We supply job shops that run CAT40 machining centres and buy their tool holders in packs of five. We need a low-priced ER32 collet chuck holder for drills and end mills, 10,000 a year.

1. Fit CAT40 spindles (ASME B5.50): 7:24 taper, 44.45 mm at the gauge line, 68.25 mm long; 5/8-11 pull stud thread, at least 28.4 mm deep. The drawbar pulls 8 to 12 kN.
2. Suit the tool changer and spindle keys: flange 63.5 mm across, 3.18 to 19.05 mm ahead of the gauge line; 60° groove, 72.72 mm over 7.145 mm pins; key slots 16.38 mm wide, floors 25.02 and 22.61 mm from the axis, +0/−0.38. From 21 to 35 mm, nothing over 44.45 mm across.
3. Take ISO 15488 ER32 collets over their full 1 mm of closing: socket mouth 32 mm, 8° a side, free for 34 mm. The collet's head is 33 mm across, 30° a side, its rim 7.2 mm ahead of the mouth; the groove behind it is 29.2 mm across and 3.6 mm wide.
4. Interchange with standard M40 × 1.5 clamping nuts. Users tighten to 120 N m with the UM spanner (50 mm nut, six slots 6.5 mm wide, 3 mm deep).
5. Collets go in by hand and come out on loosening, without tapping.
6. Hold 80 N m on a 20 mm shank, and 1.5 kN sideways at the chuck's front.
7. Run at 7,000 rpm within balance grade G2.5, wherever the nut stops.
8. Run-out of socket to shank: 0.01 mm at most.
9. Reach no more than 80 mm ahead of the gauge line; weigh no more than 1.4 kg.
10. Pass 15 bar coolant through a bore of 10 mm or more, and accept our M16 length stop screw.
11. Survive coolant, chips and storage without rusting.
12. Price matters most. The maker is a tool-holder shop with no labour for balancing piece by piece, and no indexing fixture yet.

The designer's answer:

## What the loads come to

The standards fix most outer faces. My choices are the inside, the front end, the balance and the making. I load the chuck harder than asked: 135 N m on the nut, 2 kN sideways, 8,000 rpm.

- **Collet thrust.** With oiled friction of 0.12, the thread takes 19.5 × (0.012 + 0.12/cos 30°) = 2.9 mm of effective lever and the nut's cone 0.12 × 14.7/sin 30° = 3.5 mm. So 135 N m gives about 21 kN.
- **Side load.** The nut's front stands at most 73 mm from the gauge line, so 2 kN makes 146 N m there. The weakest drawbar gives 8 kN × 22.2 mm = 178 N m against tipping.
- **Unbalance.** G2.5 at 8,000 rpm allows 2.5/838 mm × 1,200 g = 3.6 g·mm.

## One body, one nut

| Choice | Taken | Rejected, and why |
|---|---|---|
| Shank and nose | One piece | A nose joined to a shank puts a joint inside the 0.01 mm run-out |
| Pulling the collet out | Off-centre lip, solid with the nut | A centred lip with the same 1.5 mm hold has a 30 mm bore; a 33 mm head would have to close 3 mm, and the collet closes 1 |
| Nut friction | Plain cone | A rolling thrust ring could raise thrust towards 135/2.94 = 46 kN, but adds pieces for grip that nobody asked for |
| Balance | Designed into each piece | Trimming each chuck needs labour the maker lacks |
| Body blank | Forging | 66 mm bar, 130 mm long, weighs 3.5 kg for a body of about 1 kg; a forging needs about 1.7 kg |

The gripper's zone ends at 35 mm. I take the common 2.75 inch length, 69.85 mm, as nominal. The nose ends at 60 mm, and even at its stop the nut's rear edge stays at 43.5 mm.

## The clamping stroke must not run out

The nut first touches an unsqueezed collet with its front at 73.0 mm. Closing the collet by 1 mm drives it 1/(2 tan 8°) = 3.56 mm into the socket. Its head shrinks too, so the nut follows by another 1/(2 tan 30°) = 0.87 mm. That is 4.42 mm in all.

The lip would meet the nose with the nut's front at 68.0 mm, 5.0 mm after first touch. That leaves 0.6 mm spare, and 3 mm between the nut's rear and the neck.

At first touch 10 mm of full thread is engaged, 6.7 turns. The lead angle is 0.7° against a friction angle near 7°, so the nut stays where it is tightened.

## A lip that lets the collet in and pulls it out

The lip is 1.5 mm thick with a 32.6 mm bore, 1.3 mm off centre. On the wide side it reaches to 15.0 mm from the axis, clear of the groove's 14.6 mm floor and 1.5 mm under the head's rim. The user hooks that side in first, then rocks the collet upright.

Across the nut's axis the bore is 2√(16.3² − 1.3²) = 32.5 mm wide, so the head closes by about 0.5 mm, snaps through and stays captive. Chamfers of 0.3 and 0.2 mm ease it in and out. On loosening, the lip bears on the groove's front wall and draws the collet from its taper.

## A thin nose and a slotted nut

Behind its end chamfers the nose is about 3.2 mm thick from socket to thread root. The 21 kN thrust spreads as 21/tan(8° + 6.8°) = 79 kN over about 2,700 mm² of socket, or 29 MPa. Hoop stress is then 29 × 15.8/3.2, about 140 MPa, against a yield of over 1,000 MPa for this steel at 50 HRC.

In bending, the grinding relief ahead of the gauge line is worst: 2 kN × 71 mm / 7,880 mm³ = 18 MPa.

The spanner slots leave 1.8 mm of nut wall over the thread relief. The whole section there is about 570 mm², so thrust puts 37 MPa on it. The cone pulls about 8 mm further in, which also bends the nut's front; that stress is still to be worked out.

## Balancing unequal slots

The standard makes one key slot deeper. That takes 637 mm³ more from one side, at 23.6 mm radius: 118 g·mm. A stepped pocket in the shallow slot, 14 mm across and 3.1 deep, then 9.5 mm across to 6 deep, takes about the same from the other side.

The nut stops at any angle, so it must balance alone. The off-centre lip is worth 12.9 g·mm. Three 2 mm holes, 7.7 mm deep in the rear face on the lip's wide side, take back 12.7.

## Through the middle

The stud thread starts behind a 16.3 mm pilot and ends 32 mm from the rear face. A 13.5 mm passage, the stud's tap drill, leads on to the M16 stop thread. Between that and the socket is a 23 mm chamber, ending 40 mm behind the nose face. It gives the socket's grinding wheel a run-out and long shanks some room.

## Making 10,000 a year

| Piece | Material | Process | What it asks of the shape |
|---|---|---|---|
| Body | 42CrMo4, about 50 HRC | Forged, turned from both ends, milled, hardened, blackened, ground | Filleted shoulders; 0.76 mm fillets round slot and pocket floors against quench cracks; slots open at both ends; wheel run-outs |
| Clamping nut | 42CrMo4, about 50 HRC | Turned from bar, milled, hardened, blackened, cone and thread ground | Recess behind the cone, relief ahead of the thread; lip reachable through the thread |

A carburised steel would give a harder skin, 56 to 60 HRC, but adds a long furnace cycle. I left it out for the price; whether the buyer will take faster wear is still to be asked.

The neck is 44 mm, not the permitted 44.45. At its lowest limit the deep slot's floor is 22.23 mm from the axis, which still clears the neck by 0.23 mm, so the cutter runs straight out. The nose thread ends 2 mm short of the neck and 1 mm beyond the nut's reach, so it needs no undercut.

Socket and nose thread are ground in one holding, true to the shank. The nut's six slots need an indexing fixture built for the job; otherwise they are six set-ups.

## Bought parts and assembly

Nothing is bought in. Stud, collet, stop screw and spanner are the user's. Wash, demagnetise and oil both pieces; hold the body; snap a test collet into the nut, screw both on and tighten them on a test bar; check run-out; remove collet and bar, screw the nut back on by hand and pack.

## Check against the brief

| Need | Verdict |
|---|---|
| 1. Spindle and stud | Met: 68.25 mm shank, thread 32 mm deep; 12 kN on 330 mm² round the stud thread is 36 MPa, against over 1,000 at yield |
| 2. Changer and keys | Met: floors 24.85 and 22.4 mm, neck 44 mm |
| 3. Collet | Met: free for 40 mm; 5.0 mm of travel for 4.42 needed |
| 4. Nut and spanner | Fit met: M40 × 1.5, 50 mm, six slots; strength at 135 N m not shown until the nut's bending is worked out |
| 5. Collet in and out by hand | To be tested; the snap force depends on friction |
| 6. Torque | To be tested. 120 N m gives 18.5 kN thrust and about 95 kN on the shank, 70 from the socket and 25 from the nut's cone: × 0.12 × 10 mm = 114 N m |
| 6. Side load | Met: 18 MPa at 2 kN, 54 if the fillet trebles it, against a fatigue strength of over 400; and the drawbar holds 178 N m against 146 |
| 7. Balance | To be tested: under 1 g·mm estimated by design, but scatter of making and the nut's centring on its thread come on top. 7,000 rpm allows 4.1; 0.1 mm on one slot floor adds about 5, and the thread's 0.1 mm of radial play up to 15. Slot and pocket depths must be held far closer than the standard's 0.38 mm, and the thread fit tightened unless the cone proves to centre the nut |
| 8. Run-out | To be tested; aim 0.005 mm |
| 9. Reach and mass | Met: 73.0 mm at most; about 1.2 kg |
| 10. Coolant and stop | Bore met at 13.5 mm with no stop screw fitted, M16 met; a fitted screw fills the bore and must itself be drilled for coolant, 10 mm to keep the bore asked for, so the buyer must say what hole theirs has; sealing at 15 bar to be tested |
| 11. Rust | To be tested; ground faces rely on oil alone, which coolant washes off. Either users oil them again before storage or they need a thin plating; the buyer must choose |
| 12. Price | Not costed; forging, grinding and the indexing fixture must be priced before release |

These weak spots remain:

- The front moves between 73.0 and 68.6 mm with the shank's size, so users measure each tool after tightening.
- The chuck has no seal of its own. It relies on the stud's collar and a sealed collet; the buyer has yet to confirm that users will fit one.
- The balance pocket leaves webs of only 0.9 mm to the flange faces. They carry no load but need care in the quench. A trial batch must be checked for cracks, and the pocket made narrower and deeper if any show.
- A cutter standing far out needs a lighter cut, because the side load is reckoned at the chuck's front.

design.py (build123d, millimetres) builds the pieces and their assembly, and ends with product, the parts list, where each made piece names the folder of its shop programs. Its other words: bodies: what moves as one, the first standing still; joints: a tree, each at 0 in the pose drawn; stops: copies that meet at the end of a range; order: each copy with the way it comes from, and how far; show: about six seconds of the product at work; stands: false if it is held, hung or bolted down; mounted: what a wall, door or bench holds; comes_out: pulls right out; part_of: the larger machine; yearly: how many are made in a year; spec: the ratings, loads, sizes and flows of such a product.

FILE: design.py
"""CAT40 ER32 collet chuck: a body and its clamping nut. Collet, pull stud and cutter are the user's."""
from math import radians, sin, sqrt, tan

from build123d import *


PROJECTION = 2.75 * 25.4  # gauge line to the nut's front; it lies within the nut's clamping travel
FLOOR_FILLET = 0.76  # round the floors of all slots and pockets, against quench cracks

# Body: z runs from the gauge line toward the nose. Shank and flange: CAT40, ASME B5.50
GAUGE_D, TAPER, SHANK_L = 44.45, 7 / 24, 68.25
TAIL_D, TAIL_CHAMFER_L = 23.5, 1
TAPER_END = 0.7  # the cone runs on past the gauge line
RELIEF_D, RELIEF_START, RELIEF_FILLET = 43.4, 1.8, 0.8  # run-out for the grinding wheel
FLANGE_D, FLANGE_BACK, FLANGE_FRONT, RIM_CHAMFER = 63.5, 3.18, 19.05, 0.5
GROOVE_Z = (FLANGE_BACK + FLANGE_FRONT) / 2
GROOVE_ANGLE, ROOT_D, ROOT_W = 30, 56.36, 3.75
PIN_D, OVER_PINS = 7.145, 72.72  # the V groove is gauged over two pins
KEY_SLOT_W, KEY_SLOT_CHAMFER = 16.38, 0.8
SHALLOW_FLOOR, DEEP_FLOOR = 24.85, 22.4  # from the axis, midway in the standard's 25.02 and 22.61, +0/-0.38
POCKET_D, POCKET_DEPTH, WELL_D, WELL_DEPTH = 14, 3.1, 9.5, 6  # the stepped pocket balances the deeper slot
WELL_CHAMFER = 0.4
NECK_D, NECK_END, NECK_FILLET, NECK_CHAMFER = 44, 40.5, 1.5, 0.8  # a little under the standard's 44.45

# Pull stud seat: 5/8-11 UNC, ASME B5.50
ENTRY_D, ENTRY_ANGLE, PILOT_D, PILOT_DEPTH = 17.5, 30, 16.3, 4.78  # ground true to the shank
STUD_D, STUD_PITCH = 5 / 8 * 25.4, 25.4 / 11
STUD_DEPTH = 32
PASSAGE_D = 13.5  # coolant passage, the stud's tap drill

# Nose and socket: ER32, ISO 15488, thread M40 x 1.5
NOSE_END, NOSE_FACE_D, NOSE_CHAMFER_L, NOSE_FILLET = 60, 36.6, 1.2, 0.8
THREAD_D, PITCH, THREAD_L = 40, 1.5, 17.5  # ground true to the socket; runs out beyond the nut's reach
THREAD_ALLOWANCE = 0.1  # 6g and 6H: each pitch diameter is ground so far off its basic size
SOCKET_D, SOCKET_ANGLE, MOUTH_CHAMFER = 32, 8, 0.6
CHAMBER_D, CHAMBER_DEPTH = 23, 40  # room for long shanks behind the collet
STOP_D, STOP_PITCH, STOP_DEPTH = 16, 2, 62  # M16 for an optional length stop screw
STOP_DRILL_DEPTH, DRILL_POINT = 70, 140

# Nut, ER32 UM, ISO 15488: z = 0 is its front, and depths count from there
NUT_D, NUT_L, NUT_FACE_D, BEVEL_ANGLE, NUT_CHAMFER = 50, 24.5, 41, 30, 0.6
SLOTS, SLOT_W, SLOT_L, SLOT_DEPTH = 6, 6.5, 14.5, 3  # for the UM spanner
OPENING_D, LAND, OPENING_CHAMFER = 26.7, 0.4, 0.2
SEAT_ANGLE = 30  # bears on the collet's head
RECESS_D, RECESS_W = 36, 1.3  # room for the rim of the collet's head
LIP_D, LIP_OFFSET, LIP_FRONT, LIP_BACK = 32.6, 1.3, 6.5, 8  # off-centre extractor lip
LIP_LEAD_IN, LIP_LEAD_OUT = 0.3, 0.2  # chamfers over which the collet's head snaps in and out
BALANCE_HOLES, BALANCE_D, BALANCE_DEPTH = 3, 2, 7.7  # they offset the weight of the lip's wide side
BALANCE_R, BALANCE_SPACING = (NUT_D + THREAD_D) / 4, 15  # midway in the rear face; degrees apart
UNDERCUT_D, UNDERCUT_END, UNDERCUT_ANGLE, UNDERCUT_FILLET = 40.4, 10.5, 30, 0.8  # thread relief
LEAD_IN = 0.3  # chamfer at the start of the thread


def slope(angle):
    return tan(radians(angle))


def shank_r(z):
    return (GAUGE_D + TAPER * z) / 2


def groove_half_width(r):
    apex = (OVER_PINS - PIN_D) / 2 - PIN_D / 2 / sin(radians(GROOVE_ANGLE))
    return (r - apex) * slope(GROOVE_ANGLE)


def drill_cone(d, pilot_d):
    """Length of the step that a drill's point leaves in a smaller hole."""
    return (d - pilot_d) / 2 / slope(DRILL_POINT / 2)


GROOVE_W = 2 * groove_half_width(FLANGE_D / 2)
FLANK_FOOT_D = FLANGE_D - (GROOVE_W - ROOT_W) / slope(GROOVE_ANGLE)
KEY_LIP_TOP = sqrt(FLANGE_D**2 - (KEY_SLOT_W + 2 * KEY_SLOT_CHAMFER) ** 2) / 2
KEY_WALL_TOP = KEY_LIP_TOP - KEY_SLOT_CHAMFER
ENTRY_DEPTH = (ENTRY_D - PILOT_D) / 2 / slope(ENTRY_ANGLE)
SOCKET_DEPTH = (SOCKET_D - CHAMBER_D) / 2 / slope(SOCKET_ANGLE)
STOP_CORE_D = STOP_D - STOP_PITCH
BEVEL_L = (NUT_D - NUT_FACE_D) / 2 * slope(BEVEL_ANGLE)
NUT_THREAD_END = UNDERCUT_END + (UNDERCUT_D - THREAD_D) / 2 / slope(UNDERCUT_ANGLE)
SEAT_DEPTH = LIP_FRONT - RECESS_W
SEAT_D = OPENING_D + 2 * (SEAT_DEPTH - LAND) * slope(SEAT_ANGLE)
BALANCE_PLACES = PolarLocations(BALANCE_R, BALANCE_HOLES, 180 - (BALANCE_HOLES - 1) / 2 * BALANCE_SPACING,
                                BALANCE_HOLES * BALANCE_SPACING).locations


def corners(sketch, *points):
    return [sketch.vertices().sort_by_distance(point)[0] for point in points]


def edge_at(part, point):
    return min(part.edges().filter_by(GeomType.CIRCLE), key=lambda edge: edge.distance_to(point))


def make_body():
    tail, rim, neck, nose = -SHANK_L, FLANGE_D / 2, NECK_D / 2, THREAD_D / 2
    with BuildPart() as body:
        # Shank, flange, neck and nose
        with BuildSketch(Plane.XZ) as outline:
            Polygon((0, tail), (TAIL_D / 2, tail), (shank_r(tail + TAIL_CHAMFER_L), tail + TAIL_CHAMFER_L),
                    (shank_r(TAPER_END), TAPER_END), (RELIEF_D / 2, RELIEF_START), (RELIEF_D / 2, FLANGE_BACK),
                    (rim, FLANGE_BACK), (rim, FLANGE_FRONT), (neck, FLANGE_FRONT), (neck, NECK_END),
                    (nose, NECK_END), (nose, NOSE_END - NOSE_CHAMFER_L), (NOSE_FACE_D / 2, NOSE_END), (0, NOSE_END), align=None)
            fillet(corners(outline, (RELIEF_D / 2, FLANGE_BACK)), RELIEF_FILLET)
            fillet(corners(outline, (neck, FLANGE_FRONT)), NECK_FILLET)
            fillet(corners(outline, (nose, NECK_END)), NOSE_FILLET)
            chamfer(corners(outline, (rim, FLANGE_BACK), (rim, FLANGE_FRONT)), RIM_CHAMFER)
            chamfer(corners(outline, (neck, NECK_END)), NECK_CHAMFER)
        revolve(axis=Axis.Z)

        # V groove for the tool changer, with a square root
        with BuildSketch(Plane.XZ.shift_origin((0, 0, GROOVE_Z))):
            Polygon((ROOT_D / 2, 0), (rim, 0), (rim, GROOVE_W / 2), (FLANK_FOOT_D / 2, ROOT_W / 2),
                    (ROOT_D / 2, ROOT_W / 2), align=None)
            mirror(about=Plane.XZ)
        revolve(axis=Axis.Z, mode=Mode.SUBTRACT)

        # Stud seat, countersunk thread and coolant passage
        with Locations(Plane((0, 0, tail), z_dir=(0, 0, -1))):
            CounterBoreHole(PASSAGE_D / 2, STUD_D / 2, STUD_DEPTH)
            CounterSinkHole(PILOT_D / 2, ENTRY_D / 2, PILOT_DEPTH, 2 * ENTRY_ANGLE)
            with Locations((0, 0, -PILOT_DEPTH)):
                CounterSinkHole(PASSAGE_D / 2, PILOT_D / 2, PILOT_DEPTH, 2 * ENTRY_ANGLE)

        # Collet socket, chamber and stop screw thread
        with BuildSketch(Plane.XZ.shift_origin((0, 0, NOSE_END))):
            Polygon((0, 0), (0, -STOP_DRILL_DEPTH - drill_cone(STOP_CORE_D, 0)), (STOP_CORE_D / 2, -STOP_DRILL_DEPTH),
                    (STOP_CORE_D / 2, -STOP_DEPTH), (STOP_D / 2, -STOP_DEPTH),
                    (STOP_D / 2, -CHAMBER_DEPTH - drill_cone(CHAMBER_D, STOP_D)), (CHAMBER_D / 2, -CHAMBER_DEPTH),
                    (CHAMBER_D / 2, -SOCKET_DEPTH), (SOCKET_D / 2 - MOUTH_CHAMFER * slope(SOCKET_ANGLE), -MOUTH_CHAMFER),
                    (SOCKET_D / 2 + MOUTH_CHAMFER, 0), align=None)
        revolve(axis=Axis.Z, mode=Mode.SUBTRACT)

        # Drive slots, with round corners and chamfered lips
        half, flare = KEY_SLOT_W / 2, rim - KEY_WALL_TOP
        for floor, angle in ((SHALLOW_FLOOR, 0), (DEEP_FLOOR, 180)):
            with BuildSketch(Plane.XY.rotated((0, 0, angle))) as slot:
                Polygon((0, floor), (half, floor), (half, KEY_WALL_TOP), (half + flare, rim), (0, rim), align=None)
                fillet(corners(slot, (half, floor)), FLOOR_FILLET)
                mirror(about=Plane.YZ)
            extrude(amount=NECK_END, mode=Mode.SUBTRACT)

        # Stepped pocket in the shallow slot
        for d, depth in ((POCKET_D, POCKET_DEPTH), (WELL_D, WELL_DEPTH)):
            with Locations(Plane((0, SHALLOW_FLOOR, GROOVE_Z), z_dir=(0, 1, 0))):
                Hole(d / 2, depth)
            fillet(body.edges(Select.LAST).sort_by(Axis.Y)[0], FLOOR_FILLET)
        chamfer(edge_at(body, (WELL_D / 2, SHALLOW_FLOOR - POCKET_DEPTH, GROOVE_Z)), WELL_CHAMFER)
    return body.part


def make_nut():
    outer, thread = NUT_D / 2, THREAD_D / 2
    with BuildPart() as nut:
        # Bevelled blank
        with BuildSketch(Plane.XZ) as outline:
            Polygon((0, 0), (0, -NUT_L), (outer, -NUT_L), (outer, -BEVEL_L), (NUT_FACE_D / 2, 0), align=None)
            chamfer(corners(outline, (outer, -NUT_L)), NUT_CHAMFER)
        revolve(axis=Axis.Z)

        # Opening, pressure cone and recess, ahead of the lip
        with BuildSketch(Plane.XZ):
            Polygon((0, 0), (0, -LIP_FRONT), (RECESS_D / 2, -LIP_FRONT), (RECESS_D / 2, -SEAT_DEPTH),
                    (SEAT_D / 2, -SEAT_DEPTH), (OPENING_D / 2, -LAND), (OPENING_D / 2, -OPENING_CHAMFER),
                    (OPENING_D / 2 + OPENING_CHAMFER, 0), align=None)
        revolve(axis=Axis.Z, mode=Mode.SUBTRACT)

        # Thread and its relief, behind the lip
        with BuildSketch(Plane.XZ) as bore:
            Polygon((0, -LIP_BACK), (0, -NUT_L), (thread + LEAD_IN, -NUT_L), (thread, LEAD_IN - NUT_L),
                    (thread, -NUT_THREAD_END), (UNDERCUT_D / 2, -UNDERCUT_END), (UNDERCUT_D / 2, -LIP_BACK), align=None)
            fillet(corners(bore, (UNDERCUT_D / 2, -LIP_BACK)), UNDERCUT_FILLET)
        revolve(axis=Axis.Z, mode=Mode.SUBTRACT)

        # The off-centre bore leaves a crescent, the lip that hooks into the collet's groove
        with BuildSketch(Plane.XY.offset(-LIP_BACK)):
            with Locations((LIP_OFFSET, 0)):
                Circle(LIP_D / 2)
        extrude(amount=LIP_BACK - LIP_FRONT, mode=Mode.SUBTRACT)
        for depth, size in ((LIP_BACK, LIP_LEAD_IN), (LIP_FRONT, LIP_LEAD_OUT)):
            chamfer(edge_at(nut, (LIP_OFFSET, LIP_D / 2, -depth)), size)

        # Balance holes in the rear face, on the lip's wide side
        with BuildPart(mode=Mode.PRIVATE) as hole:
            with BuildSketch(Plane.XZ.shift_origin((0, 0, -NUT_L))):
                Polygon((0, 0), (BALANCE_D / 2, 0), (BALANCE_D / 2, BALANCE_DEPTH),
                        (0, BALANCE_DEPTH + drill_cone(BALANCE_D, 0)), align=None)
            revolve(axis=Axis.Z)
        with Locations(BALANCE_PLACES):
            add(hole.part, mode=Mode.SUBTRACT)

        # Spanner slots, open to the front
        with BuildPart(mode=Mode.PRIVATE) as slot:
            with BuildSketch(Plane.YZ.offset(outer - SLOT_DEPTH)):
                SlotOverall(2 * SLOT_L, SLOT_W, rotation=90)
            extrude(amount=2 * SLOT_DEPTH)
            fillet(slot.faces().sort_by(Axis.X)[0].edges(), FLOOR_FILLET)
        with PolarLocations(0, SLOTS):
            add(slot.part, mode=Mode.SUBTRACT)
    return nut.part


AXIS_H = KEY_LIP_TOP
ALONG_X = (90, 90, 0)

if __name__ == "__main__":
    assembly = Compound(children=[
        Location((0, 0, AXIS_H), ALONG_X) * make_body(),  # Body-1
        Location((PROJECTION, 0, AXIS_H), ALONG_X) * make_nut(),  # Clamping nut-1
    ])

STEEL = "alloy steel 42CrMo4"
NUT_HOME = (NOSE_END + LIP_BACK - PROJECTION) / PITCH * 360  # with no collet, the lip meets the nose
NUT_OFF = (NOSE_END + NUT_L - PROJECTION) / PITCH * 360
HEAD_D, HEAD_AHEAD = 33, 7.16  # rim of an unsqueezed ER32 collet's head, and how far it stands ahead of the nose
NUT_TOUCH = (NOSE_END + HEAD_AHEAD + (HEAD_D - OPENING_D) / 2 / slope(SEAT_ANGLE) + LAND - PROJECTION) / PITCH * 360

product = {
    "name": "CAT40 ER32 collet chuck",
    "yearly": 10000,
    "pieces": {
        # Most of the body is ground bright; the faces that are not ground keep their black oxide
        "Body": {"folder": "body", "material": STEEL, "finish": "steel", "threads": [
            {"male": True, "d": THREAD_D, "pitch": PITCH, "from": [0, 0, NOSE_END], "to": [0, 0, NOSE_END - THREAD_L]},
            {"male": False, "d": STUD_D, "pitch": STUD_PITCH,
             "from": [0, 0, PILOT_DEPTH - SHANK_L], "to": [0, 0, STUD_DEPTH - SHANK_L]},
            {"male": False, "d": STOP_D, "pitch": STOP_PITCH,
             "from": [0, 0, NOSE_END - CHAMBER_DEPTH - drill_cone(CHAMBER_D, STOP_D)], "to": [0, 0, NOSE_END - STOP_DEPTH]}]},
        # The nut is black but for its ground thread and cone
        "Clamping nut": {"folder": "nut", "material": STEEL, "finish": "blackened steel", "threads": [
            {"male": False, "d": THREAD_D, "pitch": PITCH, "from": [0, 0, -NUT_L], "to": [0, 0, -NUT_THREAD_END]}]},
    },
    "bodies": {"holder": ["Body-1"], "nut": ["Clamping nut-1"]},
    "joints": [{"name": "unscrew", "type": "screw", "on": "holder", "moves": "nut", "at": [NOSE_END, 0, AXIS_H],
                "axis": [1, 0, 0], "pitch": PITCH, "range": [NUT_HOME, NUT_OFF], "comes_out": True}],
    "stops": [{"joint": "unscrew", "at": NUT_HOME, "between": ["Clamping nut-1", "Body-1"]}],
    "order": [{"put": ["Body-1"]}, {"put": ["Clamping nut-1"], "from": [1, 0, 0], "travel": NUT_L}],
    "show": [{"move": {"unscrew": NUT_OFF}, "seconds": 2.5},
             {"move": {"unscrew": NUT_TOUCH}, "seconds": 2},
             {"move": {"unscrew": 0}, "seconds": 1.5}],
    "stands": False,
    "mounted": ["Body-1"],
    "part_of": "machining centre",
    "spec": {
        "size": [SHANK_L + PROJECTION, FLANGE_D, None],
        "grams": 1200,
        "rpm": 8000,
        "mates": [["Body-1", "CAT40 holder"], ["Body-1", "ER32 chuck"], ["Clamping nut-1", "ER32 nut"],
                  ["Body-1", "5/8-11"], ["Body-1", "M16"], ["Clamping nut-1", "UM spanner"]],
        # The side force acts on the cutter, further out, and reaches the socket through the collet
        "loads": [{"joint": "unscrew", "newton_metres": 135},
                  {"on": "Body-1", "newtons": 2000, "way": [0, 1, 0], "at": [NOSE_END, SOCKET_D / 2, AXIS_H]}],
        "flows": [{"of": "coolant", "bar": 20, "bore": 10,
                   "in": [PILOT_DEPTH - SHANK_L, 0, AXIS_H], "out": [NOSE_END, 0, AXIS_H]}],
    },
}
